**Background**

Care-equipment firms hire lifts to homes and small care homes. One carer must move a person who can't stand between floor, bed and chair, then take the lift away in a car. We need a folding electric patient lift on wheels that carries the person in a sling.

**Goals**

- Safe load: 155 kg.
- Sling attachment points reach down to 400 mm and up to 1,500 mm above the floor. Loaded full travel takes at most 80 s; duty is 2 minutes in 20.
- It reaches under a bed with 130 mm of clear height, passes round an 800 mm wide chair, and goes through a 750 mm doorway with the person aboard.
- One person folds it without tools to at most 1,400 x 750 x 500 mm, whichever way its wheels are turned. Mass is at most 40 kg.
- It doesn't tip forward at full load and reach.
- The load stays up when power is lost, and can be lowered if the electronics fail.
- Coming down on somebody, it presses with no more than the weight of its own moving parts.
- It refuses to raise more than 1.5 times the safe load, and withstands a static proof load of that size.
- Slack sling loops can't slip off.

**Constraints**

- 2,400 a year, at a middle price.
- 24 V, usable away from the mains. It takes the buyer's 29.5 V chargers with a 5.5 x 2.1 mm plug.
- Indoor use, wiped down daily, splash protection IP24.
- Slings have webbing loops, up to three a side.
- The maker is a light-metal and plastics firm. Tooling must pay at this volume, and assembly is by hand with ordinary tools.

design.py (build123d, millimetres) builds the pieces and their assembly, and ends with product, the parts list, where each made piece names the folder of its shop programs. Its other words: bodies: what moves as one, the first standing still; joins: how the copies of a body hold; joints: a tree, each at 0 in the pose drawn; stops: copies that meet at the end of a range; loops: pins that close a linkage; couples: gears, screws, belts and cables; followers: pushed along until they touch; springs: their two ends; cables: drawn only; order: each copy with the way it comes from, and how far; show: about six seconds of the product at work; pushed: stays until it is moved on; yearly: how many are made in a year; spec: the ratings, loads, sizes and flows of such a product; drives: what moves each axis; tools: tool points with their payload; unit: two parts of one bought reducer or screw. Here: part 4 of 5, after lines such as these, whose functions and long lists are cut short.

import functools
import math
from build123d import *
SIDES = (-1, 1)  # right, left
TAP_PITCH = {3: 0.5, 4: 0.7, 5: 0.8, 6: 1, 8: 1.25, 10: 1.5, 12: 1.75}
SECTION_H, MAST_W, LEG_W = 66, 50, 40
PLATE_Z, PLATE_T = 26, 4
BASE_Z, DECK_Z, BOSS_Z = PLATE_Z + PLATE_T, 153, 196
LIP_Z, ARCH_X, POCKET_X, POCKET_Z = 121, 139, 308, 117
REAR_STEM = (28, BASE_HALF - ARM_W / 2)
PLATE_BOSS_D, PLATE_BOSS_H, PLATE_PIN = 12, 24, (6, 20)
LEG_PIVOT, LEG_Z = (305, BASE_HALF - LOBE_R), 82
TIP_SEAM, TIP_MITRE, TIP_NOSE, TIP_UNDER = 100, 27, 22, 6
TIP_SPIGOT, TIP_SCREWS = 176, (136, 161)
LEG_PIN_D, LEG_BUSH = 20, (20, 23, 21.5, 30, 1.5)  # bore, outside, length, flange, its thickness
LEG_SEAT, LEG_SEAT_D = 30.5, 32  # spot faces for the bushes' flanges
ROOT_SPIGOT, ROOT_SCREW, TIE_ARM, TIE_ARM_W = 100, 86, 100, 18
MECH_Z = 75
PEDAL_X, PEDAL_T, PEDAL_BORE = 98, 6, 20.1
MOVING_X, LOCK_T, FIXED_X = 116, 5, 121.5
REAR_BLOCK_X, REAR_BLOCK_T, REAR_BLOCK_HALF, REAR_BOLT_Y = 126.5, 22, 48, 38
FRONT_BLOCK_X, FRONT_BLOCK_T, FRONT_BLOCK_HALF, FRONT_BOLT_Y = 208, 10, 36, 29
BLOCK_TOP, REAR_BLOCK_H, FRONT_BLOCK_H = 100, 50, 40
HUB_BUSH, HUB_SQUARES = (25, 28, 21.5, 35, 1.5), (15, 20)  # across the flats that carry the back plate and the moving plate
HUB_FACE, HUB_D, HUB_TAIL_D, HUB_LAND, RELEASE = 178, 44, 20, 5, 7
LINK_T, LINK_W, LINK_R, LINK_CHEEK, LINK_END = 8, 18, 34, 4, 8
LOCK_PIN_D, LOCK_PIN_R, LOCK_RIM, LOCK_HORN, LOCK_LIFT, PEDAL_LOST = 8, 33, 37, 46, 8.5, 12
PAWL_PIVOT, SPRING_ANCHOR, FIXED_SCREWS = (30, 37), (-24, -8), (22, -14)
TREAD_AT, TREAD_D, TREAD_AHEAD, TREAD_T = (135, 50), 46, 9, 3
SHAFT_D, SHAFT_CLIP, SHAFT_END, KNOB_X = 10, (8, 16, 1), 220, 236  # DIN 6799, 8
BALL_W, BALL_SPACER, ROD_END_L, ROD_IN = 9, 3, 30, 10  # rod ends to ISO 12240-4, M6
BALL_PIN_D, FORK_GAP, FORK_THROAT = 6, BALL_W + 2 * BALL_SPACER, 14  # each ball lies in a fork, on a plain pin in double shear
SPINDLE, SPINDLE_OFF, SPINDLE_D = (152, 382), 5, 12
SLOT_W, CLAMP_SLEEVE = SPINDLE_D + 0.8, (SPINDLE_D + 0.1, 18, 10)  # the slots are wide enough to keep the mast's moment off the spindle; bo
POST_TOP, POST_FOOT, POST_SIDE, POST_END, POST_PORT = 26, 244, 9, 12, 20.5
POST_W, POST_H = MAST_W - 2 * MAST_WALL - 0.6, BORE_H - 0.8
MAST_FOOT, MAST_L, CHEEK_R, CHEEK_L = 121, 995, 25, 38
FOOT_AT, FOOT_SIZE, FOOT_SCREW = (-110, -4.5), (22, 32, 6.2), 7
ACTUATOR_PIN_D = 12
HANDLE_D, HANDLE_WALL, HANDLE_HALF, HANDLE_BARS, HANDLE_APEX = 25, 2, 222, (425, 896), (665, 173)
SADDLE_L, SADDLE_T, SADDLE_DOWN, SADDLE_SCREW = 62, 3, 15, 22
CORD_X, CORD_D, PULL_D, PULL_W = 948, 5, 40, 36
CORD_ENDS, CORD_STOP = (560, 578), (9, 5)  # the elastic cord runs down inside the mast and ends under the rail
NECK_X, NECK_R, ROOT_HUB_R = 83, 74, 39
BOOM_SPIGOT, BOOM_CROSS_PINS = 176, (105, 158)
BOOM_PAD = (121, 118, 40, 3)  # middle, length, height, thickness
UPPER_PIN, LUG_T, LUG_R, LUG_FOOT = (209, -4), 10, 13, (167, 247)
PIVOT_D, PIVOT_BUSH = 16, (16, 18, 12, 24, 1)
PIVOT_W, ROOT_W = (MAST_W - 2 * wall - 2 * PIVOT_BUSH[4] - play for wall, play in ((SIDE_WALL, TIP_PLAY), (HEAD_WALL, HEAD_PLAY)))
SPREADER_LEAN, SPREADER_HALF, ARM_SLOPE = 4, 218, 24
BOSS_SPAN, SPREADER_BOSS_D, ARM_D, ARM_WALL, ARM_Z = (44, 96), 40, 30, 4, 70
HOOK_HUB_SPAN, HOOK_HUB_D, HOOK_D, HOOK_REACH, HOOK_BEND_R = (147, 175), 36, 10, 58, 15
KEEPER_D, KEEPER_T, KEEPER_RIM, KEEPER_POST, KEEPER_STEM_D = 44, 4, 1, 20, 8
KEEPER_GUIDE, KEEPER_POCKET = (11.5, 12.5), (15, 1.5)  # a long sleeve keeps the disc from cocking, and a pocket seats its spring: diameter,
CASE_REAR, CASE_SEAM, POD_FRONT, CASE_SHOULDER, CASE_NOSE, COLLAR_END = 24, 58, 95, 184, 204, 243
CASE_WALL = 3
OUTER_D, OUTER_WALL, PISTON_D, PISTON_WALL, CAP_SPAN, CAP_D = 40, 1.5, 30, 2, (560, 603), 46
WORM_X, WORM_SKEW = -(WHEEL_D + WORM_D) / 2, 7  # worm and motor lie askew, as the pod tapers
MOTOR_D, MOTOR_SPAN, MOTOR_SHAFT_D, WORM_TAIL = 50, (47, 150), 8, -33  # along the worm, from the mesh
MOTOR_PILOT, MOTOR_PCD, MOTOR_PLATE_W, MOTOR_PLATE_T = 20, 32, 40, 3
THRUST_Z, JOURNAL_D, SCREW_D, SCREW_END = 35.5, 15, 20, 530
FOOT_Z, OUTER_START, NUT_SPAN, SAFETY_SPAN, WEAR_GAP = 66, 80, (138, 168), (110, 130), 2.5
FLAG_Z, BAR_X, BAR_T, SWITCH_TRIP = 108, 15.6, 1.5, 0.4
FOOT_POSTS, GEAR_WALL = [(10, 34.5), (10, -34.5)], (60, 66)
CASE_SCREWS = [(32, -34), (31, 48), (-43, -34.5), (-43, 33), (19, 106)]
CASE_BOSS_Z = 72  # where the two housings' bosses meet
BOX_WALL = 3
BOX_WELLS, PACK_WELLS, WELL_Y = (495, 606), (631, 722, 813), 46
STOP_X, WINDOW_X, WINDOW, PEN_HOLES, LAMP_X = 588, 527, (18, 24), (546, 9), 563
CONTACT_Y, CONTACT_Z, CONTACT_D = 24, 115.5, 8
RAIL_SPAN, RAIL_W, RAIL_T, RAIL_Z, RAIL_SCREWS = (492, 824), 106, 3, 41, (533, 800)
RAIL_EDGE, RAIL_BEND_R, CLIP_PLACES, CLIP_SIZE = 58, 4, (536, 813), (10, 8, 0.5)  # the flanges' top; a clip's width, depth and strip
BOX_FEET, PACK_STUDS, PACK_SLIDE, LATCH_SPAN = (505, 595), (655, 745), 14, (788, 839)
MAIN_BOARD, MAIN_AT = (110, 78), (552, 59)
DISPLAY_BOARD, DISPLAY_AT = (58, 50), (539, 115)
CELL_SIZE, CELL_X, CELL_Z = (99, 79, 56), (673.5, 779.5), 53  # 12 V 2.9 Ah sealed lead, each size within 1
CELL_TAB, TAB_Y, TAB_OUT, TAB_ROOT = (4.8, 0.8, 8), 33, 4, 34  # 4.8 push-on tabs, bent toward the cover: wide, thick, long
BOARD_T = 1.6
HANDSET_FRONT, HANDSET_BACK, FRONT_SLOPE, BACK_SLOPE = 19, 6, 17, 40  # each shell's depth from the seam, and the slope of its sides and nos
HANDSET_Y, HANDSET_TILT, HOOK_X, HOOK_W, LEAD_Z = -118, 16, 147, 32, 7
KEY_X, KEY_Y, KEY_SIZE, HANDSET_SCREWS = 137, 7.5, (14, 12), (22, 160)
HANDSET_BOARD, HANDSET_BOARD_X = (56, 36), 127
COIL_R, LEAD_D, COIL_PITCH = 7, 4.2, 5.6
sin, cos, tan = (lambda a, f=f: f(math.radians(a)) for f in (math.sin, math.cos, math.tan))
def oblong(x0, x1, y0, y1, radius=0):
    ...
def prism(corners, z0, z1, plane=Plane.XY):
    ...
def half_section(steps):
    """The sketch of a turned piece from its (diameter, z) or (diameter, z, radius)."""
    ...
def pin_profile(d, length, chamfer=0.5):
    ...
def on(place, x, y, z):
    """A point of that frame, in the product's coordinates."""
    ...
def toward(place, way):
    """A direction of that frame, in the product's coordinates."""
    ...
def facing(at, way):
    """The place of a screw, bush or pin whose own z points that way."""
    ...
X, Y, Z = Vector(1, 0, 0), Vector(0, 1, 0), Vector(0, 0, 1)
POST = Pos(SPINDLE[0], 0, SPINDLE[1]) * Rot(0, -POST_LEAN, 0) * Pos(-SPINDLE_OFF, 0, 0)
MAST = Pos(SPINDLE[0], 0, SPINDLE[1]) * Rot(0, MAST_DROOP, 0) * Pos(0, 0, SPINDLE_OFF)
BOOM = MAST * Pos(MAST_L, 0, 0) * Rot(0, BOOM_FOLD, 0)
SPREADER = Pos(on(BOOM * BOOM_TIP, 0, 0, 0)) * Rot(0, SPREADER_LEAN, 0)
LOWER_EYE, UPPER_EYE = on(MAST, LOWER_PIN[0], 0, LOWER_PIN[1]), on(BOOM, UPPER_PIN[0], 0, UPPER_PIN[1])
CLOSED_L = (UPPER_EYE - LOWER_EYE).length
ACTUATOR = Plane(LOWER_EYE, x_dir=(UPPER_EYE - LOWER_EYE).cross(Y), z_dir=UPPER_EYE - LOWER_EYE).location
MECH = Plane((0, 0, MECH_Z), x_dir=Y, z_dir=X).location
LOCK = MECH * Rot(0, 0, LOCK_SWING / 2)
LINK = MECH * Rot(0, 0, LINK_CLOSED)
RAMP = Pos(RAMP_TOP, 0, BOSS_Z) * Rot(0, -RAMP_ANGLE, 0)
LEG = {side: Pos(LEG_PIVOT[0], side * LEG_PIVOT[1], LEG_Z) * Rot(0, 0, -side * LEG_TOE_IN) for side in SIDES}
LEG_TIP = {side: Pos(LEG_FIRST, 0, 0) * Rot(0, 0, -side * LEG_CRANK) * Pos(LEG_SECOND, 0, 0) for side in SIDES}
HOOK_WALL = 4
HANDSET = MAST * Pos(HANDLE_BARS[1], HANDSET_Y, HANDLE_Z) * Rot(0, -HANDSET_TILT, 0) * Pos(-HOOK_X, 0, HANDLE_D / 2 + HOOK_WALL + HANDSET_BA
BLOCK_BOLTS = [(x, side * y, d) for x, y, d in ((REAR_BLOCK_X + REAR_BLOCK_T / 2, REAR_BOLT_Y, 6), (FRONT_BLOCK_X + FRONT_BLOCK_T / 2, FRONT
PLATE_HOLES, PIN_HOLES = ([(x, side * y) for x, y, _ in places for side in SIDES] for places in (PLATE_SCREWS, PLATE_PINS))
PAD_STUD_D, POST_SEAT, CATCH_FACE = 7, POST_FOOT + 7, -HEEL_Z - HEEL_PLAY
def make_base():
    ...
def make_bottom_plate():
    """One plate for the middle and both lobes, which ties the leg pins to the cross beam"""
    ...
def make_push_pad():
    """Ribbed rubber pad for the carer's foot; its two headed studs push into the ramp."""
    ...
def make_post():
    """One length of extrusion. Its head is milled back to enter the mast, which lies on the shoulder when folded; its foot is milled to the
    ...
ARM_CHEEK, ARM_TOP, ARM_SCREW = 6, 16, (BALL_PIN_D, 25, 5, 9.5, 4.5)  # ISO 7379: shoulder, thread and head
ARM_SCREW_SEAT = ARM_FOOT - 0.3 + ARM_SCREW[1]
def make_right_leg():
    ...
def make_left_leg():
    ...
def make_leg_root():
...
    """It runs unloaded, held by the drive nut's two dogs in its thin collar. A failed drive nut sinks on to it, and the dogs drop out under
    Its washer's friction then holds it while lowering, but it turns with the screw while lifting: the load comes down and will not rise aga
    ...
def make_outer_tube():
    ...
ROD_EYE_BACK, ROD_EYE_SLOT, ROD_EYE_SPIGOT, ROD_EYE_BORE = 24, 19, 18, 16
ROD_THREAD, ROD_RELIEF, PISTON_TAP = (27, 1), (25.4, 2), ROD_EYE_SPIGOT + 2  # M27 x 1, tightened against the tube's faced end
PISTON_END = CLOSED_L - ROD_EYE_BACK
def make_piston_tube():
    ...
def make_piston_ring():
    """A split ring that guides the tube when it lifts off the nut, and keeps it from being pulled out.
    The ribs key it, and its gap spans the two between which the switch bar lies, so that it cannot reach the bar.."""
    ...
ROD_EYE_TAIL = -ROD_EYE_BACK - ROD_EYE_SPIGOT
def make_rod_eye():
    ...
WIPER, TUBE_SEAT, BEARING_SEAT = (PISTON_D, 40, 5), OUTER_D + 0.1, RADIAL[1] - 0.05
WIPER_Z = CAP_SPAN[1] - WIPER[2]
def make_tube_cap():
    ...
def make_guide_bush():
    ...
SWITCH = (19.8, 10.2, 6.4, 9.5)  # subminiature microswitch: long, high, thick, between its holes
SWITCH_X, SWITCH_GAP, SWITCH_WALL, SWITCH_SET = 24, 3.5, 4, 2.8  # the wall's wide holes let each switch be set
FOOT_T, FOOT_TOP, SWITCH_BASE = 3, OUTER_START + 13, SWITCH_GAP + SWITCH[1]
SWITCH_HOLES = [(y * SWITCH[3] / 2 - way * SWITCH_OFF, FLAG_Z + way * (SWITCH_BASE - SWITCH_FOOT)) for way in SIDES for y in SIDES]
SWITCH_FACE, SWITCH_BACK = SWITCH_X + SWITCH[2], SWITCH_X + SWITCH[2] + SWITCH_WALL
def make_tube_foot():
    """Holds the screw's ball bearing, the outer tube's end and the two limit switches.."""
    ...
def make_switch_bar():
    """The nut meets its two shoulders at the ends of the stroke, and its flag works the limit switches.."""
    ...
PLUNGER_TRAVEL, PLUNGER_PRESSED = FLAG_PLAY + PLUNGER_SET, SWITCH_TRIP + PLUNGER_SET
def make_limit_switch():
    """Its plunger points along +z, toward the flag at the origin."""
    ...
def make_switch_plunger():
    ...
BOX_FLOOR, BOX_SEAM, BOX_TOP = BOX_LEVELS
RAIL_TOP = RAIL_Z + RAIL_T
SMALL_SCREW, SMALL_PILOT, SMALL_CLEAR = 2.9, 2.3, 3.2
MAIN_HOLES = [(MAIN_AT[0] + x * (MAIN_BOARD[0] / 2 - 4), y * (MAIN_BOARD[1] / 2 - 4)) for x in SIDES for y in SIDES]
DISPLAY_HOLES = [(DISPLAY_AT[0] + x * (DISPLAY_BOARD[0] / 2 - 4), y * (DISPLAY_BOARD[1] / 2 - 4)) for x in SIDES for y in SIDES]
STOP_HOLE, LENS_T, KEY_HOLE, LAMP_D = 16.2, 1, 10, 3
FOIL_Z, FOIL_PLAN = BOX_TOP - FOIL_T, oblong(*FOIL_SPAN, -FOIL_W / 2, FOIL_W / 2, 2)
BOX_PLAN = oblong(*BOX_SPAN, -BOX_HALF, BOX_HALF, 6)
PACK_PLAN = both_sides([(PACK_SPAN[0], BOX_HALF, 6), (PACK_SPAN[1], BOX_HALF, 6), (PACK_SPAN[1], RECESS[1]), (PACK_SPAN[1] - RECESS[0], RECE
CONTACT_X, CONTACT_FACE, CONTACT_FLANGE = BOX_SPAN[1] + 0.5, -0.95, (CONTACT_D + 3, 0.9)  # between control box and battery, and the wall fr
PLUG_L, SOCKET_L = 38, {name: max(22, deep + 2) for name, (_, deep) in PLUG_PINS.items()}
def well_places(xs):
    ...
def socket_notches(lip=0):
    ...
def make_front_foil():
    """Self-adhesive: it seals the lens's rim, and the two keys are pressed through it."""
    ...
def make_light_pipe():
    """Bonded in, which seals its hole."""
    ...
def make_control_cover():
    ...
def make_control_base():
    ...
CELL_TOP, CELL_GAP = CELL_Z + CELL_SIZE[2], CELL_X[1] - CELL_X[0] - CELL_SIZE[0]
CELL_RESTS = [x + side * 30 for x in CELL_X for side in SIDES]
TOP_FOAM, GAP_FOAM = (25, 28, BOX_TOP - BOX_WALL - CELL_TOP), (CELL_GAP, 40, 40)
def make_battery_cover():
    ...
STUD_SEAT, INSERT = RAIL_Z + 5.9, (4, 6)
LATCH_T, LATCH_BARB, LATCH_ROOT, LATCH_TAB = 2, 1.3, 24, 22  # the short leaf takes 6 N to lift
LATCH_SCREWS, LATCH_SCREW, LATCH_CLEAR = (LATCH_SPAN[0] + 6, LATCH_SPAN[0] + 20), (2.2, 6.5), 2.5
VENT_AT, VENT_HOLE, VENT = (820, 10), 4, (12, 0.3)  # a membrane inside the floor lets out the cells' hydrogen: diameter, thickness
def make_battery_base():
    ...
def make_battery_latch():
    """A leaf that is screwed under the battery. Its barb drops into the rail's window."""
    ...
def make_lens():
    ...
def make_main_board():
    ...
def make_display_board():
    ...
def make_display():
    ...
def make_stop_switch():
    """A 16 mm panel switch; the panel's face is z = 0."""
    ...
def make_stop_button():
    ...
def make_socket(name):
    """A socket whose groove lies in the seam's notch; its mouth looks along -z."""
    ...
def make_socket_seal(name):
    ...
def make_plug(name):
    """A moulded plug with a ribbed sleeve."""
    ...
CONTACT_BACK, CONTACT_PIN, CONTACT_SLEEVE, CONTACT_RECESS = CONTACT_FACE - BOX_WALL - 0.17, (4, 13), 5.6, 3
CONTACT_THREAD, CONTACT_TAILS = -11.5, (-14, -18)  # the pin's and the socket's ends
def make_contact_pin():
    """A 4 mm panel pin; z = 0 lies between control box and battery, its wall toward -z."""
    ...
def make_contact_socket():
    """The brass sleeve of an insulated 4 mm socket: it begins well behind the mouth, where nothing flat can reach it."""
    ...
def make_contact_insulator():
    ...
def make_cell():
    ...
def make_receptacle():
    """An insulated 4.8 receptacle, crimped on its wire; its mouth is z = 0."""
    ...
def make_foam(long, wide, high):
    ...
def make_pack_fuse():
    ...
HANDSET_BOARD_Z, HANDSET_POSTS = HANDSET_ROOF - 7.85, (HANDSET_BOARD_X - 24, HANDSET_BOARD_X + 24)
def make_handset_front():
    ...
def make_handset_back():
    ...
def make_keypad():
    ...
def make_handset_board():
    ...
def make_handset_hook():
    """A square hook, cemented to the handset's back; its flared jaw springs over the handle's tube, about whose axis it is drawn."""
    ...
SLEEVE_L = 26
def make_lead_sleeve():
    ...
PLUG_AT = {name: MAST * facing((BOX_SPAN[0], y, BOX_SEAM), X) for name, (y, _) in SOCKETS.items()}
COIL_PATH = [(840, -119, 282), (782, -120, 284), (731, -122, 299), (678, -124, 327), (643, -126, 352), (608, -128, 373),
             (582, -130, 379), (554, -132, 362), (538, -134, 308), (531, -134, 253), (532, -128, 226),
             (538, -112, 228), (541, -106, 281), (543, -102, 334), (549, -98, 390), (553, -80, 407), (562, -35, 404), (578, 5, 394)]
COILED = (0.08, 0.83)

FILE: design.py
def coiled_lead():
    """Points of the lead, five to a turn."""
    ends = [on(HANDSET, -SLEEVE_L, 0, LEAD_Z), on(PLUG_AT["handset"], 0, 0, -PLUG_L)]
    middle = Edge.make_spline([ends[0], *map(Vector, COIL_PATH), ends[1]], [toward(HANDSET, -X), toward(PLUG_AT["handset"], Z)])
    count, side, points = round(middle.length / COIL_PITCH) * 5, Y, []
    for k in range(count + 1):
        along, swell = middle % (k / count), min(k - COILED[0] * count, COILED[1] * count - k) / 5
        side = (side - along * side.dot(along)).normalized()
        if swell > 0 or k % 20 == 0 and k < count - 10 or k == count:
            points.append(middle @ (k / count) + (side * cos(72 * k) + along.cross(side) * sin(72 * k)) * COIL_R * min(max(swell, 0), 1))
    return points


# ---------------------------------------------------------------- standard parts

HEADS = {"ISO7380": {3: (5.7, 1.65), 4: (7.6, 2.2), 5: (9.5, 2.75), 6: (10.5, 3.3)}, "ISO4762": {5: (8.5, 5), 6: (10, 6)}, "ISO10642": {5: (11.2, 3.1), 6: (13.4, 3.7)},
         "ISO7045": {2: (4, 1.6)}, "TAPPING": {2.2: (4.2, 1.8), 2.9: (5.5, 2.4), 3.5: (6.6, 2.9)}}


@functools.cache
def make_screw(standard, d, length):
    wide, high = HEADS[standard][d]
    head = {"ISO10642": [(d, -high), (wide, 0), (0, 0)], "ISO4762": [(d, 0), (wide, 0), (wide, high), (0, high)]}.get(standard,
            [(d, 0), (wide, 0), (wide, high * 0.3), (wide * 0.55, high), (0, high)])
    tip = [(0.2 * d, -length), (d, 0.8 * d - length)] if standard == "TAPPING" else [(0.8 * d, -length), (d, 0.1 * d - length)]
    with BuildPart() as screw:
        revolve(half_section([(0, -length), *tip, *head]), Axis.Z)
        with BuildSketch(Plane.XY.offset(head[-1][1])):
            RegularPolygon(0.33 * d, 6, major_radius=False)
        extrude(amount=-0.6 * high, mode=Mode.SUBTRACT)
    return screw.part


@functools.cache
def make_ring(bore, outside, length):
    """A sleeve, washer, bearing ring or spring."""
    with BuildPart() as ring:
        revolve(half_section(oblong(bore, outside, 0, length)), Axis.Z)
    return ring.part


@functools.cache
def make_bush(bore, outside, length, flange, thick):
    """Its flange lies on z = 0."""
    with BuildPart() as bush:
        revolve(half_section([(bore, thick, thick), (flange, thick), (flange, 0), (outside, 0), (outside, thick - length), (bore, thick - length)]), Axis.Z)
    return bush.part


@functools.cache
def make_dowel(d, length):
    with BuildPart() as dowel:
        revolve(half_section(pin_profile(d, length, 0.08 * d)), Axis.Z)
    return dowel.part


@functools.cache
def make_shoulder_screw(d, length, thread, thread_l, head=4):
    """The shoulder's foot is z = 0."""
    with BuildPart() as screw:
        revolve(half_section([(0, -thread_l), (thread, -thread_l), (thread, 0), (d, 0), (d, length), (d + 4, length), (d + 4, length + head), (0, length + head)]), Axis.Z)
        with BuildSketch(Plane.XY.offset(length + head)):
            RegularPolygon(d / 4, 6, major_radius=False)
        extrude(amount=-2.5, mode=Mode.SUBTRACT)
    return screw.part


def make_insert():
    with BuildPart() as insert:
        revolve(half_section(oblong(INSERT[0], INSERT[0] + 1, -INSERT[1], 0)), Axis.Z)
    return insert.part


@functools.cache
def make_nut(d, flats, high):
    with BuildPart() as nut:
        with BuildSketch():
            RegularPolygon(flats / 2, 6, major_radius=False)
            Circle(d / 2, mode=Mode.SUBTRACT)
        extrude(amount=high)
    return nut.part


def make_lock_nut(d, flats, high):
    """A nut with a rolled-over collar round its nylon ring."""
    with BuildPart() as nut:
        add(make_nut(d, flats, high - 3))
        revolve(half_section([(d, 0), (flats - 1, 0), (flats - 1, high, 0.8), (d, high)]), Axis.Z)
    return nut.part


def make_clip(bore, outside, thick, gap):
    with BuildPart() as clip:
        add(make_ring(bore, outside, thick))
        add(prism([(0, 0), (outside, -gap), (outside, gap)], -1, 2), mode=Mode.SUBTRACT)
    return clip.part


def make_wiper():
    bore, outside, high = WIPER
    with BuildPart() as ring:
        revolve(half_section([(bore + 3, 0), (outside - 0.06, 0), (outside - 0.06, high), (bore + 5, high), (bore + 4, high - 1), (bore + 1, high + 1), (bore, high + 1), (bore, high), (bore + 3, 2)]), Axis.Z)
    return ring.part


# ---------------------------------------------------------------- assembly

CASTOR_AT = [("Rear", Pos(REAR_STEM[0], side * REAR_STEM[1], LIP_Z) * Rot(0, 0, -42)) for side in SIDES]
CASTOR_AT += [("Front", Pos(on(LEG[side] * LEG_TIP[side], 0, 0, TIP_UNDER)) * Rot(0, 0, turn)) for side, turn in zip(SIDES, (-38, -52))]
AXLE_AT = [place * facing((CASTORS[kind][3], 0, CASTORS[kind][0] / 2 - CASTORS[kind][4]), Y) for kind, place in CASTOR_AT]
TREADS = [LOCK * Pos(side * TREAD_AT[0], TREAD_AT[1], PEDAL_X + PEDAL_T / 2 + TREAD_AHEAD) * Rot(-90, 0, 0) * Rot(0, 0, 90) for side in SIDES]
BALLS = [(ball[side], bolt, TIE_WAY[side] * way) for side in SIDES for ball, bolt, way in ((LINK_BALL, X, 1), (LEG_BALL, -Z, -1))]
ROD_ENDS = [Plane(at, x_dir=bolt - shank * bolt.dot(shank), z_dir=shank).location for at, bolt, shank in BALLS]
LEG_SCREWS = [at for side in SIDES for at in [(LEG[side], ROOT_SCREW), *((LEG[side] * LEG_TIP[side], -x) for x in TIP_SCREWS)]]
HEAD, TIP = MAST * Pos(MAST_L, 0, 0), SPREADER
HOOK_HUBS = [SPREADER * Rot(0, 0, turn) * Pos(0, SPREADER_HALF, 0) for turn in (180, 0)]

WORM_AT = ACTUATOR * SKEW * Plane((WORM_X, 0, WORM_Z), x_dir=-X, z_dir=Y).location
MOTOR_AT = WORM_AT * Pos(0, 0, MOTOR_SPAN[0])
SWITCH_AT = [ACTUATOR * Pos(SWITCH_X + SWITCH[2] / 2, 0, FLAG_Z) * Rot(turn, 0, 0) for turn in (0, 180)]
ROD_EYE_AT = ACTUATOR * Pos(0, 0, CLOSED_L)
CONTACTS = [(CONTACT_X, side * CONTACT_Y, CONTACT_Z) for side in SIDES]
TABS = {(k, side): (x + CELL_SIZE[0] / 2 + TAB_OUT, side * TAB_Y, CELL_Z + TAB_ROOT + 2) for k, x in enumerate(CELL_X) for side in SIDES}
HOOK_AT = HANDSET * Pos(HOOK_X, 0, -HANDLE_D / 2 - HOOK_WALL - HANDSET_BACK)

if __name__ == "__main__":
    pivot_bush, leg_bush, pivot_pin, pivot_cap = make_bush(*PIVOT_BUSH), make_bush(*LEG_BUSH), make_pivot_pin(), make_pivot_cap()
    leg_root, leg_tip, leg_pin, hook, hook_hub, padding = make_leg_root(), make_leg_tip(), make_leg_pin(), make_hook(), make_hook_hub(), make_padding()
    rod_end, rod_end_ball, thin_nut, shoulder_screw = make_rod_end(), make_rod_end_ball(), make_nut(6, 10, 3), make_shoulder_screw(5, 6, 4, 5)
    short_cord, middle_cord, long_cord = make_seam_cord(BOX_PLAN, BOX_SEAM, socket_notches()).solids().sort_by(SortBy.VOLUME)
    assembly = Compound(children=[
        Location() * make_base(),  # Base-1
        Pos(0, 0, PLATE_Z) * make_bottom_plate(),  # Bottom plate-1
        *[facing((x, y, PLATE_Z), -Z) * make_screw("ISO7380", 6, 20) for x, y in PLATE_HOLES],  # Plate screw
        *[Pos(x, y, PLATE_Z) * make_ring(3.6, *PLATE_PIN) for x, y in PIN_HOLES],  # Plate pin
        RAMP * make_push_pad(),  # Push pad-1
        POST * make_post(),  # Post-1
        *[POST * facing((x, 0, -POST_SEAT), -Z) * make_screw("ISO7380", 6, 20) for x in (-POST_PORT, POST_PORT)],  # Post screw
        LEG[-1] * make_right_leg(),  # Right leg-1
        LEG[1] * make_left_leg(),  # Left leg-1
        *[LEG[side] * leg_root for side in SIDES],  # Leg root
        *[LEG[side] * LEG_TIP[side] * leg_tip for side in SIDES],  # Leg tip
        *[place * facing((x, 0, -SECTION_H / 2), -Z) * make_screw("ISO7380", 6, 16) for place, x in LEG_SCREWS],  # Leg screw
        *[LEG[side] * facing((0, 0, way * LEG_SEAT), Z * way) * leg_bush for side in SIDES for way in SIDES],  # Leg bush
        *[Pos(LEG_PIVOT[0], side * LEG_PIVOT[1], BASE_Z) * leg_pin for side in SIDES],  # Leg pin
        *[place * make_castor_stem(kind) for kind, place in CASTOR_AT[:2]],  # Rear castor stem
        *[place * make_castor_body(kind) for kind, place in CASTOR_AT[:2]],  # Rear castor body
        *[place * make_castor_wheels("Rear") for place in AXLE_AT[:2]],  # Rear castor wheels
        *[place * Pos(BRAKE_PIVOT) * make_castor_brake() for _, place in CASTOR_AT[:2]],  # Rear castor brake
        *[place * make_castor_stem(kind) for kind, place in CASTOR_AT[2:]],  # Front castor stem
        *[place * make_castor_body(kind) for kind, place in CASTOR_AT[2:]],  # Front castor body
        *[place * make_castor_wheels("Front") for place in AXLE_AT[2:]],  # Front castor wheels
        MECH * Pos(0, 0, REAR_BLOCK_X) * make_rear_block(),  # Rear block-1
        MECH * Pos(0, 0, FRONT_BLOCK_X) * make_front_block(),  # Front block-1
        *[facing((x, y, BLOCK_TOP - REAR_BLOCK_H), -Z) * make_screw("ISO4762", d, 65) for x, y, d in BLOCK_BOLTS[:2]],  # Rear block bolt
        *[facing((x, y, BLOCK_TOP - FRONT_BLOCK_H), -Z) * make_screw("ISO4762", d, 55) for x, y, d in BLOCK_BOLTS[2:]],  # Front block bolt
        MECH * Pos(0, 0, REAR_BLOCK_X + REAR_BLOCK_T) * make_bush(*HUB_BUSH),  # Hub bush-1
        MECH * Pos(0, 0, FIXED_X) * make_fixed_plate(),  # Fixed plate-1
        *[MECH * facing((side * FIXED_SCREWS[0], FIXED_SCREWS[1], FIXED_X + 0.1), -Z) * make_screw("ISO10642", 6, 16) for side in SIDES],  # Fixed plate screw
        LOCK * make_hub(),  # Hub-1
        LOCK * Pos(0, 0, MOVING_X) * make_moving_plate(),  # Moving plate-1
        LOCK * Pos(0, 0, BACK_X) * make_back_plate(),  # Back plate-1
        LOCK * Pos(0, 0, PAWL_X) * make_pawl(),  # Pawl-1
        LOCK * facing((*PAWL_PIVOT, MOVING_X), -Z) * shoulder_screw,  # Pawl screw-1
        LOCK * Pos(0, LOCK_PIN_R, REAR_BLOCK_X - 35.3) * make_dowel(LOCK_PIN_D, 35),  # Lock pin-1
        LOCK * Pos(*SPRING_ANCHOR, MOVING_X + LOCK_T - 16) * make_dowel(4, 16),  # Anchor pin-1
        LOCK * Pos(0, 0, PAWL_SPRING_X) * make_pawl_spring(),  # Pawl spring-1
        LOCK * Pos(0, 0, PEDAL_X + PEDAL_T + 0.05) * make_ring(20.2, 25, 11.9),  # Hub spacer-1
        LOCK * Pos(0, 0, CLIP_X + 0.05) * make_clip(CLIP_GROOVE[0], 19.5, 1, 5),  # Hub circlip-1
        LOCK * Pos(0, 0, PEDAL_X) * make_pedal(),  # Pedal-1
        *[place * make_tread_plate() for place in TREADS],  # Tread plate
        *[place * Pos(0, 0, TREAD_T) * make_tread() for place in TREADS],  # Tread
        MECH * make_release_shaft(),  # Release shaft-1
        LOCK * Pos(0, 0, HUB_FACE - SHAFT_CLIP[2]) * Rot(0, 0, CHANNEL_TURN + 90) * make_clip(*SHAFT_CLIP, 14),  # Shaft clip-1
        MECH * Pos(0, 0, SHAFT_END) * make_ring(6.2, SHAFT_D, KNOB_X - SHAFT_END),  # Knob spacer-1
        MECH * Pos(0, 0, KNOB_X) * make_release_knob(),  # Release knob-1
        LINK * Pos(0, 0, HUB_FACE) * make_link(),  # Link-1
        MECH * Pos(0, 0, HUB_FACE + LINK_T) * make_ring(*LINK_WASHER),  # Link washer-1
        MECH * Pos(0, 0, LINK_SPRING_SEAT) * make_link_spring(),  # Link spring-1
        *[facing(LINK_BALL[side] + TIE_WAY[side] * (ROD_END_L - ROD_IN), TIE_WAY[side]) * make_tie_rod() for side in SIDES],  # Tie rod
        *[place * rod_end for place in ROD_ENDS],  # Rod end
        *[place * Pos(0, 0, ROD_END_L) * thin_nut for place in ROD_ENDS],  # Lock nut
        *[facing(at, bolt) * rod_end_ball for at, bolt, _ in BALLS],  # Rod end ball
        *[facing(at + bolt * (way * BALL_W / 2), bolt * way) * make_ring(6.2, 9, BALL_SPACER) for at, bolt, _ in BALLS for way in SIDES],  # Ball spacer
        *[LINK * Pos(0, side * LINK_R, HUB_FACE + (LINK_DEEP - LINK_PIN_L) / 2) * make_dowel(BALL_PIN_D, LINK_PIN_L) for side in SIDES],  # Link pin
        *[LEG[side] * facing((-TIE_ARM, 0, ARM_SCREW_SEAT), -Z) * make_shoulder_screw(*ARM_SCREW) for side in SIDES],  # Arm screw
        MAST * make_mast(),  # Mast-1
        MAST * facing((0, -SPINDLE_L / 2, -SPINDLE_OFF), Y) * make_spindle(),  # Spindle-1
        *[MAST * facing((0, side * POST_W / 2, -SPINDLE_OFF), Y * side) * make_clamp_sleeve() for side in SIDES],  # Clamp sleeve
        *[MAST * facing((0, side * (POST_W / 2 + CLAMP_SLEEVE[2]), -SPINDLE_OFF), Y * side) * make_mast_knob() for side in SIDES],  # Mast knob
        *[MAST * Plane((FOOT_AT[0], side * MAST_W / 2, FOOT_AT[1]), x_dir=X, z_dir=Y * side).location * make_foot_block() for side in SIDES],  # Foot block
        *[MAST * facing((x, side * (MAST_W / 2 + FOOT_SIZE[2]), z), Y * side) * make_screw("ISO7380", 5, 12) for side in SIDES for x, z in FOOT_HOLES],  # Foot screw
        MAST * BRACKET * make_actuator_bracket(),  # Actuator bracket-1
        MAST * make_handle(),  # Handle-1
        *[MAST * Pos(x, 0, 0) * make_saddle() for x in HANDLE_BARS],  # Saddle
        *[MAST * Pos(x, 0, SECTION_H / 2 + SADDLE_T) * make_screw("ISO7380", 6, 10) for x in SADDLE_HOLES],  # Saddle screw
        MAST * Pos(0, 0, RAIL_Z) * make_rail(),  # Rail-1
        *[MAST * Pos(x, side * (RAIL_W - RAIL_T) / 2, RAIL_EDGE) * make_rail_clip() for x in CLIP_PLACES for side in SIDES],  # Rail clip
        *[MAST * Pos(x, 0, SECTION_H / 2) * make_ring(6.4, 14, RAIL_Z - SECTION_H / 2) for x in RAIL_SCREWS],  # Rail spacer
        *[MAST * Pos(x, 0, RAIL_TOP) * make_screw("ISO7380", 6, 20) for x in RAIL_SCREWS],  # Rail screw
        *[MAST * place * Pos(0, 0, EYELET_T) * make_ring(CORD_D, *CORD_STOP) for place in EYELETS[2:]],  # Cord stop
        *[MAST * place * make_eyelet() for place in EYELETS],  # Eyelet
        MAST * facing((CORD_X, 0, SECTION_H / 2 + PULL_D / 2 + 1), Y) * make_cord_pull(),  # Cord pull-1
        BOOM * make_boom(),  # Boom-1
        BOOM * make_boom_root(),  # Boom root-1
        *[BOOM * facing((x, -MAST_W / 2, NECK_R), Y) * make_ring(5, CROSS_PIN_D, MAST_W) for x in BOOM_CROSS_PINS],  # Cross pin
        *[BOOM * Plane((BOOM_PAD[0], side * MAST_W / 2, NECK_R), x_dir=X, z_dir=Y * side).location * make_boom_pad() for side in SIDES],  # Boom pad
        BOOM * Pos(0, LUG_T / 2, 0) * Rot(90, 0, 0) * make_lug(),  # Lug-1
        facing(UPPER_EYE + Y * (LUG_T / 2), Y) * make_bush(ACTUATOR_PIN_D, ACTUATOR_PIN_D + 2, 9, 20, 1),  # Lug bush-1
        *[place * facing((0, side * wide / 2, 0), Y * side) * pivot_bush for place, wide in ((HEAD, ROOT_W), (TIP, PIVOT_W)) for side in SIDES],  # Pivot bush
        *[place * facing((0, -PIVOT_L / 2, 0), Y) * pivot_pin for place in (HEAD, TIP)],  # Pivot pin
        *[place * facing((0, side * PIVOT_L / 2, 0), Y * side) * pivot_cap for place in (HEAD, TIP) for side in SIDES],  # Pivot cap
        *[place * facing((0, side * (PIVOT_L / 2 + PIVOT_CAP_T - 0.05), 0), Y * side) * make_screw("ISO10642", 6, 16) for place in (HEAD, TIP) for side in SIDES],  # Pivot screw
        facing(LOWER_EYE + Y * (LOWER_GRIP / 2), -Y) * make_lower_pin(),  # Lower pin-1
        facing(UPPER_EYE + Y * (ROD_EYE_W / 2), -Y) * make_upper_pin(),  # Upper pin-1
        facing(LOWER_EYE - Y * (LOWER_GRIP / 2 + 0.02), -Y) * make_clip(PIN_GROOVE[0], 18.5, 1.1, 16),  # Pin clip-1
        facing(UPPER_EYE - Y * (UPPER_GRIP - ROD_EYE_W / 2), -Y) * make_lock_nut(*PIN_NUT),  # Upper pin nut-1
        Pos(LOWER_EYE) * make_cradle(),  # Cradle-1
        SPREADER * Pos(0, PIVOT_W / 2, 0) * Rot(90, 0, 0) * make_swivel_hub(),  # Swivel hub-1
        SPREADER * make_swivel_stem(),  # Swivel stem-1
        SPREADER * facing((-STEM_PIN[1] / 2, 0, STEM_PIN_Z), X) * make_ring(2.4, *STEM_PIN),  # Stem pin-1
        SPREADER * Pos(0, 0, BOSS_SPAN[0]) * make_spreader_boss(),  # Spreader boss-1
        *[SPREADER * facing((0, 0, z), Z * way) * make_bush(*STEM_BUSH) for z, way in zip(BOSS_SPAN, SIDES)],  # Swivel bush
        *[SPREADER * Rot(0, 0, turn) * ARM * make_spreader_arm() for turn in (180, 0)],  # Spreader arm
        *[place * Pos(0, 0, HOOK_HUB_SPAN[0]) * hook_hub for place in HOOK_HUBS],  # Hook hub
        *[place * Rot(0, 0, turn) * hook for place in HOOK_HUBS for turn in HOOK_TURNS],  # Hook
        *[place * Pos(0, 0, KEEPER_Z) * make_keeper() for place in HOOK_HUBS],  # Keeper
        *[place * Pos(0, 0, KEEPER_Z + KEEPER_T) * make_keeper_spring() for place in HOOK_HUBS],  # Keeper spring
        *[place * facing((0, 0, KEEPER_SEAT), -Z) * make_shoulder_screw(KEEPER_STEM_D, KEEPER_POST, 6, 11, 5.5) for place in HOOK_HUBS],  # Keeper screw
        *[SPREADER * Rot(0, 0, turn) * padding for turn in (0, 180)],  # Padding
        ACTUATOR * make_rear_housing(),  # Rear housing-1
        ACTUATOR * make_front_housing(),  # Front housing-1
        *[ACTUATOR * facing((x, y, CASE_BOSS_Z - 3.5), -Z) * make_screw("TAPPING", CASE_SCREW_D, 16) for x, y in CASE_SCREWS],  # Housing screw
        ACTUATOR * make_seam_cord(CASE_PLAN, CASE_SEAM),  # Housing seal-1
        ACTUATOR * Pos(0, 0, COLLAR_END - COLLAR_SEAT[1] + COLLAR_SEAL / 2) * make_o_ring(OUTER_D, COLLAR_SEAL),  # Collar seal-1
        ACTUATOR * make_rear_eye(),  # Rear eye-1
        ACTUATOR * Pos(0, 0, BRAKE_SEAT) * make_ring(*BRAKE_WASHER),  # Brake washer-1
        ACTUATOR * make_brake_cup(),  # Brake cup-1
        ACTUATOR * Pos(0, 0, THRUST_Z) * make_thrust_washer(False),  # Thrust bearing seat-1
        ACTUATOR * Pos(0, 0, THRUST_Z) * make_thrust_washer(True),  # Thrust bearing race-1
        ACTUATOR * SKEW * make_worm_wheel(),  # Worm wheel-1
        ACTUATOR * SKEW * facing((0, -16, WHEEL_PIN_Z), Y) * make_ring(3, 5, 32),  # Wheel pin-1
        ACTUATOR * Pos(0, 0, BRAKE_SPLIT - BRAKE_COILS * BRAKE_WIRE / 2) * make_brake_spring(),  # Brake spring-1
        ACTUATOR * SKEW * make_lead_screw(),  # Lead screw-1
        ACTUATOR * make_drive_nut(),  # Drive nut-1
        ACTUATOR * make_safety_nut(),  # Safety nut-1
        ACTUATOR * Pos(0, 0, SAFETY_SPAN[1]) * make_ring(*SAFETY_WASHER),  # Safety washer-1
        ACTUATOR * Pos(0, 0, FOOT_Z) * make_ring(RADIAL[0], 20.4, RADIAL[2]),  # Screw bearing inner-1
        ACTUATOR * Pos(0, 0, FOOT_Z) * make_ring(20.5, *RADIAL[1:]),  # Screw bearing outer-1
        ACTUATOR * make_tube_foot(),  # Tube foot-1
        *[ACTUATOR * Pos(x, y, FOOT_Z + FOOT_T) * make_screw("TAPPING", CASE_SCREW_D, 16) for x, y in FOOT_POSTS],  # Tube foot screw
        WORM_AT * make_worm(),  # Worm-1
        WORM_AT * facing((7.5, 0, WORM_SET), -X) * make_dowel(4, 4),  # Worm set screw-1
        WORM_AT * Pos(0, 0, WORM_TAIL) * make_ring(WORM_BEARING[0], 15.1, WORM_BEARING[2]),  # Worm bearing inner-1
        WORM_AT * Pos(0, 0, WORM_TAIL) * make_ring(15.2, *WORM_BEARING[1:]),  # Worm bearing outer-1
        MOTOR_AT * make_motor(),  # Motor-1
        MOTOR_AT * make_motor_rotor(),  # Motor rotor-1
        MOTOR_AT * Pos(0, 0, -MOTOR_PLATE_T) * make_motor_plate(),  # Motor plate-1
        *[MOTOR_AT * facing((0, y, -MOTOR_PLATE_T), -Z) * make_screw("ISO7380", 4, 8) for y in MOTOR_HOLES],  # Motor screw
        ACTUATOR * Pos(*LEAD_HOLE, CASE_REAR + CASE_WALL - RELIEF_PANEL) * Rot(180, 0, 0) * make_strain_relief(),  # Strain relief-1
        ACTUATOR * make_outer_tube(),  # Outer tube-1
        ACTUATOR * make_piston_tube(),  # Piston tube-1
        ACTUATOR * make_piston_ring(),  # Piston ring-1
        ACTUATOR * make_guide_bush(),  # Guide bush-1
        ACTUATOR * make_tube_cap(),  # Tube cap-1

        ACTUATOR * Pos(0, 0, WIPER_Z) * make_wiper(),  # Wiper ring-1
        ROD_EYE_AT * make_rod_eye(),  # Rod eye-1
        ACTUATOR * Pos(0, 0, -SWITCH_TRIP) * make_switch_bar(),  # Switch bar-1
        *[place * make_limit_switch() for place in SWITCH_AT],  # Limit switch
        *[place * Pos(0, 0, -pressed) * make_switch_plunger() for place, pressed in zip(SWITCH_AT, (PLUNGER_PRESSED, 0))],  # Switch plunger
        *[ACTUATOR * facing((SWITCH_BACK, y, z), X) * make_ring(2.2, 5, 0.3) for y, z in SWITCH_HOLES],  # Switch washer
        *[ACTUATOR * facing((SWITCH_BACK + 0.3, y, z), X) * make_screw("ISO7045", 2, 14) for y, z in SWITCH_HOLES],  # Switch screw
        *[ACTUATOR * facing((SWITCH_X, y, z), -X) * make_nut(2, 4, 1.6) for y, z in SWITCH_HOLES],  # Switch nut
        MAST * make_control_base(),  # Control base-1
        MAST * make_control_cover(),  # Control cover-1
        *[MAST * Pos(x, 0, RAIL_TOP + BOX_WALL) * make_screw("ISO7380", 3, 6) for x in BOX_FEET],  # Box foot screw
        *[MAST * Pos(x, y, BOX_SEAM + 3) * make_screw("TAPPING", SMALL_SCREW, 13) for x, y in well_places(BOX_WELLS + PACK_WELLS)],  # Case screw
        MAST * Pos(MAIN_AT[0], 0, MAIN_AT[1]) * make_main_board(),  # Main board-1
        *[MAST * Pos(x, y, MAIN_AT[1] + BOARD_T) * make_screw("TAPPING", SMALL_SCREW, 9.5) for x, y in MAIN_HOLES],  # Main board screw
        MAST * Pos(DISPLAY_AT[0], 0, DISPLAY_AT[1]) * make_display_board(),  # Display board-1
        *[MAST * facing((x, y, DISPLAY_AT[1]), -Z) * make_screw("TAPPING", 2.2, 6.5) for x, y in DISPLAY_HOLES],  # Display screw
        MAST * Pos(WINDOW_X, 0, DISPLAY_AT[1] + BOARD_T) * make_display(),  # Display-1
        MAST * Pos(WINDOW_X, 0, FOIL_Z - LENS_T) * make_lens(),  # Lens-1
        MAST * Pos(0, 0, FOIL_Z) * make_front_foil(),  # Front foil-1
        MAST * Pos(LAMP_X, 0, BOX_TOP) * make_light_pipe(),  # Light pipe-1
        MAST * long_cord,  # Control seal-1
        MAST * middle_cord,  # Middle control seal-1
        MAST * short_cord,  # Short control seal-1
        MAST * Pos(STOP_X, 0, BOX_TOP) * make_stop_switch(),  # Stop switch-1
        MAST * Pos(STOP_X, 0, BOX_TOP - BOX_WALL - 4) * make_ring(16, 21, 4),  # Stop nut-1
        MAST * Pos(STOP_X, 0, BOX_TOP) * make_stop_button(),  # Stop button-1
        PLUG_AT["actuator"] * make_socket("actuator"),  # Actuator socket-1
        PLUG_AT["handset"] * make_socket("handset"),  # Handset socket-1
        PLUG_AT["charger"] * make_socket("charger"),  # Charger socket-1
        PLUG_AT["actuator"] * make_socket_seal("actuator"),  # Actuator socket seal-1
        PLUG_AT["handset"] * make_socket_seal("handset"),  # Handset socket seal-1
        PLUG_AT["charger"] * make_socket_seal("charger"),  # Charger socket seal-1
        PLUG_AT["actuator"] * make_plug("actuator"),  # Actuator plug-1
        PLUG_AT["handset"] * make_plug("handset"),  # Handset plug-1
        *[MAST * facing(at, X) * make_contact_pin() for at in CONTACTS],  # Contact pin
        *[MAST * facing(at, -X) * make_contact_socket() for at in CONTACTS],  # Contact socket
        *[MAST * facing(at, -X) * make_contact_insulator() for at in CONTACTS],  # Contact insulator
        *[MAST * facing(at, X * way) * Pos(0, 0, CONTACT_BACK - 2) * make_ring(CONTACT_D, CONTACT_D + 3, 2) for way in (1, -1) for at in CONTACTS],  # Contact nut
        MAST * make_battery_base(),  # Battery base-1
        MAST * make_battery_cover(),  # Battery cover-1
        MAST * make_seam_cord(PACK_PLAN, BOX_SEAM),  # Battery seal-1
        MAST * Pos(*VENT_AT, BOX_FLOOR + BOX_WALL) * make_ring(0, *VENT),  # Battery vent-1
        MAST * Pos(0, LATCH_Y, 0) * make_battery_latch(),  # Battery latch-1
        *[MAST * facing((x, LATCH_Y, BOX_FLOOR - LATCH_T), -Z) * make_screw("TAPPING", *LATCH_SCREW) for x in LATCH_SCREWS],  # Latch screw
        *[MAST * Pos(x, 0, CELL_Z) * make_cell() for x in CELL_X],  # Cell
        *[MAST * Pos(at) * make_receptacle() for at in TABS.values()],  # Cell terminal
        *[MAST * Pos(x, 0, CELL_TOP) * make_foam(*TOP_FOAM) for x in CELL_RESTS],  # Cell pad
        MAST * Pos(sum(CELL_X) / 2, 0, CELL_Z + 8) * make_foam(*GAP_FOAM),  # Cell spacer-1
        MAST * Pos(CELL_X[1], 0, CELL_TOP) * make_pack_fuse(),  # Pack fuse-1
        *[MAST * facing((x, 0, STUD_SEAT), -Z) * make_insert() for x in PACK_STUDS],  # Stud insert
        *[MAST * facing((x, 0, STUD_SEAT), -Z) * shoulder_screw for x in PACK_STUDS],  # Battery stud
        HANDSET * make_handset_front(),  # Handset front-1
        HANDSET * make_handset_back(),  # Handset back-1
        HANDSET * make_keypad(),  # Keypad-1
        HANDSET * Pos(HANDSET_BOARD_X, 0, HANDSET_BOARD_Z) * make_handset_board(),  # Handset board-1
        *[HANDSET * facing((x, 0, HANDSET_BOARD_Z), -Z) * make_screw("TAPPING", 2.2, 6.5) for x in HANDSET_POSTS],  # Handset board screw
        *[HANDSET * facing((x, 0, -2.5), -Z) * make_screw("TAPPING", SMALL_SCREW, 9.5) for x in HANDSET_SCREWS],  # Handset screw
        HOOK_AT * make_handset_hook(),  # Handset hook-1
        HANDSET * facing((0, 0, LEAD_Z), X) * make_lead_sleeve(),  # Lead sleeve-1
    ])


# ---------------------------------------------------------------- product

WHITE, BLUE, CASE, GREY = "#e9e3e3 paint", "#6f95e2 paint", "#ebe8e4 plastic", "#77777a plastic"
BLACK, ZINC = "black plastic", "zinc steel"
ALU, CAST, BAR, WELDABLE = "aluminium 6061-T6", "aluminium A356", "steel C45", "structural steel S355"


def thread(d, start, end, male=False, pitch=None):
    return {"male": male, "d": d, "pitch": pitch or TAP_PITCH[d], "from": list(start), "to": list(end)}


def made(material, finish, *names, **words):
    return {name: {"folder": name.lower().replace(" ", "_"), "material": material, "finish": finish, **words} for name in names}


def bought(name, *pieces, **words):
    return {piece: {"bought": name, **words} for piece in pieces}


def unit(name, **parts):
    """The parts of one bought unit: (finish, material, grams) and any further words."""
    return {piece.replace("_", " "): {"bought": name, "finish": p[0], "material": p[1], "grams": p[2], **(p[3] if len(p) > 3 else {})} for piece, p in parts.items()}


def castor_stem(kind):
    return ZINC, "steel", 55, {"threads": [thread(12, (0, 0, 0), (0, 0, CASTORS[kind][5]), True)]}


BRONZE = "bronze"
SEAL = ("black rubber", "silicone", 0.2)
STEM_THREADS = [thread(STEM_M, (0, 0, STEM_END), (0, 0, STEM_THREAD), True, STEM_PITCH)], [thread(STEM_M, (0, STEM_FLOOR, PIVOT_W / 2), (0, STEM_END - 2, PIVOT_W / 2), pitch=STEM_PITCH)]
ROD_THREADS = ([thread(ROD_THREAD[0], (0, 0, ROD_EYE_TAIL), (0, 0, -ROD_EYE_BACK - ROD_RELIEF[1]), True, ROD_THREAD[1])],
               [thread(ROD_THREAD[0], (0, 0, PISTON_END), (0, 0, PISTON_END - PISTON_TAP), pitch=ROD_THREAD[1])])
PIECES = {
    **made(CAST, BLUE, "Base"), **made(ALU, BLUE, "Bottom plate"), **made("rubber EPDM", "black rubber", "Push pad", "Tread"),
    **made(ALU, WHITE, "Post", "Right leg", "Left leg", "Mast", "Boom", "Actuator bracket", "Lug"),
    **made(CAST, WHITE, "Leg tip", "Boom root"), **made(CAST, "aluminium", "Leg root"), **made(ALU, "aluminium", "Rear block", "Front block"),
    **made(BAR, ZINC, "Hub", "Pivot pin", "Lower pin", "Upper pin", "Spindle", "Clamp sleeve"),
    **made("alloy steel 42CrMo4", ZINC, "Leg pin"), **made("alloy steel 42CrMo4", ZINC, "Swivel stem", threads=STEM_THREADS[0]), **made(ALU, "black", "Swivel hub", threads=STEM_THREADS[1]),
    **made("free-cutting steel 11SMnPb30", ZINC, "Release shaft", "Tie rod"), **made(ALU, WHITE, "Pivot cap"),
    **made(WELDABLE, ZINC, "Fixed plate", "Moving plate", "Back plate", "Pawl", "Link"), **made(WELDABLE, "black paint", "Pedal", "Tread plate"), **made("aluminium 5052-H32", "#3d4349 paint", "Rail"),
    **made(ALU, "aluminium", "Motor plate"),
    **made("stainless steel 304", "stainless steel", "Link spring", "Keeper spring"), **made("PA6-GF30", BLACK, "Foot block", "Tube foot"),
    **made(ALU, BLUE, "Handle", "Saddle"), **made(WELDABLE, BLUE, "Cradle", "Hook", "Spreader boss", "Spreader arm", "Hook hub"),
    **made("acetal (POM)", BLACK, "Keeper", "Cord pull", "Guide bush", "Piston ring"), **made("foam", "black foam", "Padding"), **made("ABS", "#e9e3e3 plastic", "Boom pad"),
    **made("PA6-GF30", "#e3dfda plastic", "Rear housing", "Front housing", "Tube cap"), **made(ALU, "aluminium", "Rear eye", "Outer tube"),
    **made(BAR, ZINC, "Rod eye", threads=ROD_THREADS[0]), **made("stainless steel 304", "stainless steel", "Piston tube", threads=ROD_THREADS[1]),
    **made("stainless steel 304", "stainless steel", "Switch bar"),
    **made("ABS V0", CASE, "Control base", "Control cover", "Battery base", "Battery cover"), **made("ABS", CASE, "Handset front", "Handset back"),
    **made("acetal (POM)", CASE, "Battery latch"),
    **made("ABS", BLACK, "Handset hook"), **made("silicone", "#dcdcea rubber", "Keypad"), **made("acrylic", "clear", "Lens"),
    **made("FR4", "green", "Main board", "Display board", "Handset board"), **made(BAR, "steel", "Brake cup"), **made("PET", CASE, "Front foil"),
    **bought("ISO10642 M6x16", "Fixed plate screw"), **bought("ISO10642 M6x16", "Pivot screw", finish="blackened steel"),
    **bought("ISO7380 M6x20", "Plate screw", "Post screw", "Rail screw"), **bought("ISO7380 M6x16", "Leg screw"),
    **bought("ISO7380 M6x10", "Saddle screw", finish="blackened steel"),
    **bought("ISO7380 M5x12", "Foot screw", finish=ZINC), **bought("ISO7380 M3x6", "Box foot screw"), **bought("ISO7380 M4x8", "Motor screw"),
    **bought("ISO4762 M6x65", "Rear block bolt"), **bought("ISO4762 M5x55", "Front block bolt"),
    **bought("shim washer 10.2 x 14 x 1", "Link washer", finish="steel", material="steel", grams=0.6),
    **bought("hardened dowel pin 6 m6 x 26, steel, ISO 8734", "Link pin", finish="steel", material="hardened steel", grams=5.7),
    **bought("shoulder screw 6 x 25, M5, ISO 7379, 12.9", "Arm screw", finish=ZINC, material="steel", grams=9, threads=[thread(ARM_SCREW[2], (0, 0, 0), (0, 0, -ARM_SCREW[3]), True)]),
    **bought("silicone sponge cord 1.5, cut to length", "Housing seal", "Control seal", "Battery seal", finish="grey foam", material="foam", grams=0.5),
    **bought("silicone sponge cord 1.5, cut short", "Middle control seal", "Short control seal", finish="grey foam", material="foam", grams=0.02),
    **bought("O-ring 40 x 1.5, NBR", "Collar seal", finish="#b9b6b2 rubber", material="rubber NBR", grams=0.3),
    **bought("flanged light pipe 3 x 6", "Light pipe", finish="clear", material="PC", grams=0.1),
    **bought("bronze thrust washer 10 x 20 x 1.5", "Brake washer", finish=BRONZE, material="bronze", grams=3.1),
    **bought("TAPPING 3.5x16", "Housing screw", "Tube foot screw"), **bought("TAPPING 2.9x13", "Case screw"),
    **bought("TAPPING 2.9x9.5", "Handset screw", "Main board screw"), **bought("TAPPING 2.2x6.5", "Display screw", "Handset board screw", "Latch screw"),
    **bought("ISO7045 M2x14", "Switch screw"), **bought("ISO7089 M2", "Switch washer"), **bought("ISO4032 M2", "Switch nut"),
    **bought("ISO4035 M6", "Lock nut"), **bought("INSERT M4x6", "Stud insert"),
    **bought("hardened dowel pin 8 m6 x 35, steel, ISO 8734", "Lock pin", finish="steel", material="hardened steel", grams=14),
    **bought("ISO2338 4x16", "Anchor pin"), **bought("DIN6799 9", "Pin clip"),
    **bought("DIN6799 8", "Shaft clip"), **bought("ISO7040 M10", "Upper pin nut"),
    **bought("wiper seal 30 x 40 x 5, NBR", "Wiper ring", finish="black rubber", material="rubber NBR", grams=4),
    **bought("set screw M4 x 4, ISO 4026", "Worm set screw", finish="blackened steel", material="steel", grams=0.3, threads=[thread(4, (0, 0, 0), (0, 0, 4), True)]),
    **bought("BEARING 6002", "Screw bearing inner", "Screw bearing outer"),
    **unit("double-row angular contact ball bearing 3000, 10 x 26 x 12", Worm_bearing_inner=("steel", "bearing steel", 8), Worm_bearing_outer=("steel", "bearing steel", 17)),
    **bought("flanged composite bush 20 x 23 x 21.5, flange 30", "Leg bush", finish="steel", material="steel", grams=20),
    **bought("flanged composite bush 25 x 28 x 21.5, flange 35", "Hub bush", "Swivel bush", finish="steel", material="steel", grams=24),
    **bought("flanged composite bush 16 x 18 x 12, flange 24", "Pivot bush", finish="steel", material="steel", grams=6),
    **bought("flanged composite bush 12 x 14 x 9, flange 20", "Lug bush", finish="steel", material="steel", grams=4),
    **bought("short shoulder screw, shoulder 5 x 6, thread M4 x 5", "Pawl screw", "Battery stud", finish="blackened steel",
             material="steel", grams=3, threads=[thread(4, (0, 0, 0), (0, 0, -5), True)]),
    **bought("shoulder screw 8 x 20, M6, ISO 7379, 12.9", "Keeper screw", finish=ZINC, material="steel", grams=14, threads=[thread(6, (0, 0, 0), (0, 0, -11), True)]),
    **bought("spring pin 8 x 50, ISO 8752", "Cross pin", finish="steel", material="spring steel", grams=12),
    **bought("spring pin 6 x 20, ISO 8752", "Plate pin", finish="steel", material="spring steel", grams=2.8),
    **bought("spring pin 5 x 32, ISO 8752", "Wheel pin", finish="steel", material="spring steel", grams=3.2),
    **bought("spring pin 4 x 32, ISO 8752", "Stem pin", finish="steel", material="spring steel", grams=2),
    **bought("spacer sleeve 20.2 x 25 x 12", "Hub spacer", finish=ZINC, material="steel", grams=16),
    **bought("spacer sleeve 6.2 x 9 x 3", "Ball spacer", finish=ZINC, material="steel", grams=0.8),
    **bought("spacer sleeve 6.4 x 14 x 8", "Rail spacer", finish=ZINC, material="steel", grams=8),
    **bought("circlip for a 15 shaft, DIN 471", "Hub circlip", finish="blackened steel", material="spring steel", grams=1, flexible=True),
    **bought("tension spring 0.8 x 6, free length 40 over its eyes", "Pawl spring", finish=ZINC, material="spring steel", grams=3, flexible=True),
    **bought("wrap spring, square wire 1.2, 15 coils, free bore 31.5", "Brake spring", finish="steel", material="spring steel", grams=18),
    **bought("mushroom knob 40, stud M6 x 30", "Release knob", finish=BLACK, material="PA6", grams=24, threads=[thread(6, (0, 0, 0), (0, 0, -KNOB_STUD), True)]),
    **bought("spacer sleeve 6.2 x 10 x 16", "Knob spacer", finish=ZINC, material="steel", grams=6),
    **bought("fluted clamping knob 40, M8 x 15", "Mast knob", finish=BLACK, material="PA6", grams=35, threads=[thread(8, (0, 0, 0), (0, 0, -15), True)]),
    **bought("ribbed nylon push-in bush 5.6 x 8 x 7, flange 13", "Eyelet", finish=BLACK, material="PA6", grams=0.5),
    **bought("stainless spring edge clip for a 3 panel, 10 x 8", "Rail clip", finish="stainless steel", material="stainless spring steel 301", grams=0.8),
    **bought("crimp stop for a 5 elastic cord", "Cord stop", finish="aluminium", material="aluminium", grams=0.6),
    **unit("twin-wheel castor 100, M12 x 18, brake, 100 kg", Rear_castor_stem=castor_stem("Rear"), Rear_castor_body=(GREY, "PA6", 150),
           Rear_castor_wheels=(GREY, "PA6", 230), Rear_castor_brake=("#8e8e91 plastic", "PA6", 20)),
    **unit("twin-wheel castor 75, M12 x 14, 125 kg", Front_castor_stem=castor_stem("Front"), Front_castor_body=(GREY, "PA6", 80), Front_castor_wheels=(GREY, "PA6", 130)),
    **unit("rod end with M6 female shank, ISO 12240-4, 6.8 kN", Rod_end=(ZINC, "steel", 19.6, {"threads": [thread(6, (0, 0, ROD_END_L), (0, 0, ROD_END_L - 12))]}),
           Rod_end_ball=("chrome", "bearing steel", 5.4)),
    **unit("ball thrust bearing 51102, 18 kN", Thrust_bearing_seat=("steel", "bearing steel", 8), Thrust_bearing_race=("steel", "bearing steel", 15)),
    **unit("rolled lead screw Tr20 x 4, machined ends, with splined drive nut and lowering-only safety nut", Lead_screw=("steel", "steel", 960),
           Safety_nut=(BRONZE, "bronze", 39), Safety_washer=("steel", "hardened steel", 1.3), Drive_nut=(BRONZE, "bronze", 189)),
    **unit("worm reducer set 1 : 40, module 1.25, centres 32, 20 N m: hardened and ground worm, throated bronze rim on a hardened hub",
           Worm=("steel", "hardened steel", 82, {"threads": [thread(4, (WORM_HUB_D / 2, 0, WORM_SET), (MOTOR_SHAFT_D / 2, 0, WORM_SET))]}), Worm_wheel=(BRONZE, "bronze", 195)),
    **unit("permanent-magnet DC motor 24 V, 0.8 ohm, 4100 rpm idle, 0.49 N m at 2850 rpm and 9.5 A for 2 minutes in 20", Motor_rotor=("steel", "steel", 420),
           Motor=(ZINC, "steel", 680, {"threads": [thread(4, (0, y, 0), (0, y, MOTOR_TAP)) for y in MOTOR_HOLES]})),
    **unit("subminiature microswitch 19.8 x 10.2 x 6.4, NC 3 A", Limit_switch=(BLACK, "PA6", 1.9), Switch_plunger=("red plastic", "PA6", 0.1)),
    **bought("strain relief bushing, hole 11.1 x 10, round cord 6", "Strain relief", finish=CASE, material="PA6", grams=0.9),
    **unit("emergency stop button 16 mm, 30 mm head, twist release, NC 10 A, sealed to its panel",
           Stop_switch=("#9a9a96 plastic", "PA6", 12, {"threads": [thread(16, (0, 0, 0), (0, 0, -14), True, 1)]}), Stop_button=("#e01e24 plastic", "PA6", 7)),
    **bought("chip-on-glass LCD 22 x 30, I2C, 5 V", "Display", finish="#7d858c plastic", material="glass", grams=6),
    **unit("keyed round socket with its sealing collar, 2 poles of 20 A and 3 signal poles", Actuator_socket=(CASE, "PA6", 6), Actuator_socket_seal=SEAL),
    **unit("DIN socket with its sealing collar, 8 poles", Handset_socket=(CASE, "PA6", 7), Handset_socket_seal=SEAL),
    **unit("DC socket 5.5 x 2.1 with its sealing collar", Charger_socket=(CASE, "PA6", 3), Charger_socket_seal=SEAL),
    **bought("keyed round plug moulded on its lead, 2 poles of 20 A and 3 signal poles", "Actuator plug", finish=CASE, material="PVC", grams=14),
    **bought("moulded DIN plug on a coiled lead of 4 cores", "Handset plug", finish=CASE, material="PVC", grams=14),
    **bought("moulded strain relief on a coiled lead", "Lead sleeve", finish=CASE, material="PVC", grams=2),
    **bought("panel plug 4 mm, 25 A", "Contact pin", finish="brass", material="brass", grams=6, threads=[thread(CONTACT_D, (0, 0, CONTACT_FACE), (0, 0, CONTACT_THREAD), True, 0.75)]),
    **unit("insulated panel socket 4 mm, 25 A, with a recessed contact", Contact_socket=("brass", "brass", 1.8),
           Contact_insulator=(BLACK, "PA6", 0.5, {"threads": [thread(CONTACT_D, (0, 0, CONTACT_FACE - CONTACT_FLANGE[1]), (0, 0, CONTACT_THREAD), True, 0.75)]})),
    **bought("round panel nut M8 x 0.75", "Contact nut", finish="brass", material="brass", grams=0.8, threads=[thread(8, (0, 0, 0), (0, 0, 2), pitch=0.75)]),
    **bought("round panel nut M16 x 1", "Stop nut", finish=BLACK, material="PA6", grams=0.7, threads=[thread(16, (0, 0, 0), (0, 0, 4), pitch=1)]),
    **bought("resettable PTC strap fuse 30 V, holds 12 A, trips at 24 A or 120 C", "Pack fuse", finish="tin", material="nickel", grams=2),
    **bought("sealed lead-acid battery 12 V 2.9 Ah, 79 x 56 x 99", "Cell", finish=BLACK, material="ABS", grams=1180),
    **bought("fully insulated push-on receptacle 4.8 x 0.8, 20 A", "Cell terminal", finish="blue plastic", material="brass", grams=0.9),
    **bought("self-adhesive EPDM foam pad 25 x 28, 16 thick when free", "Cell pad", finish="black foam", material="foam", grams=1.5),
    **bought("self-adhesive EPDM foam pad 40 x 40, 10 thick when free", "Cell spacer", finish="black foam", material="foam", grams=2.5),
    **bought("self-adhesive PTFE membrane vent 12, on a polyester backing", "Battery vent", finish=CASE, material="PET", grams=0.1),
}


def copies(name, *numbers):
    return [f"{name}-{k}" for k in numbers]


def first(*names):
    return [f"{name}-1" for name in names]


def xyz(v):
    return [round(c, 4) for c in v]


def joint(name, kind, parent, at, axis, span=None, **words):
    return {"name": name, "type": kind, "on": parent, "moves": words.pop("moves", name), "at": xyz(at), "axis": xyz(axis), **({"range": span} if span else {}), **words}


def put(names, way=None, travel=30, **words):
    return {"put": [names] if isinstance(names, str) else names, **({"from": xyz(way), "travel": travel} if way else {}), **words}


def group(name, *steps):
    return {"group": name, "steps": list(steps)}


def cable(d, finish, *runs):
    """Each run is a body and its points; the cable flows through them all."""
    points = [(body, Vector(p)) for body, *run in runs for p in run]
    ways = [(points[min(k + 1, len(points) - 1)][1] - points[max(k - 1, 0)][1]).normalized() for k in range(len(points))]
    return {"d": d, "finish": finish, "through": [[body, xyz(p), xyz(way)] for (body, p), way in zip(points, ways)]}


def within(body, place, *points):
    return body, *(on(place, *p) for p in points)


HANDS = {"right": -1, "left": 1}
UP_POST, UP_MAST, MAST_BACK, ALONG, ACROSS = toward(POST, Z), toward(MAST, X), toward(MAST, Z), toward(ACTUATOR, Z), toward(ACTUATOR, X)
MOTOR_SIDE, STEM_WAY, HANDSET_UP = toward(ACTUATOR, Y), toward(SPREADER, Z), toward(HANDSET, Z)
WORM_WAY, WORM_SIDE = toward(WORM_AT, Z), toward(WORM_AT, X)
STATION, MECH_AT = Vector(SPINDLE[0], 0, SPINDLE[1]), Vector(HUB_FACE, 0, MECH_Z)
KEEPER_TRAVEL, BRAKE_TURN, STOP_TRAVEL, CRADLE_TURN = KEEPER_POST - KEEPER_GUIDE[1], 12, 4, 87

BODIES = {"base": first("Base")}
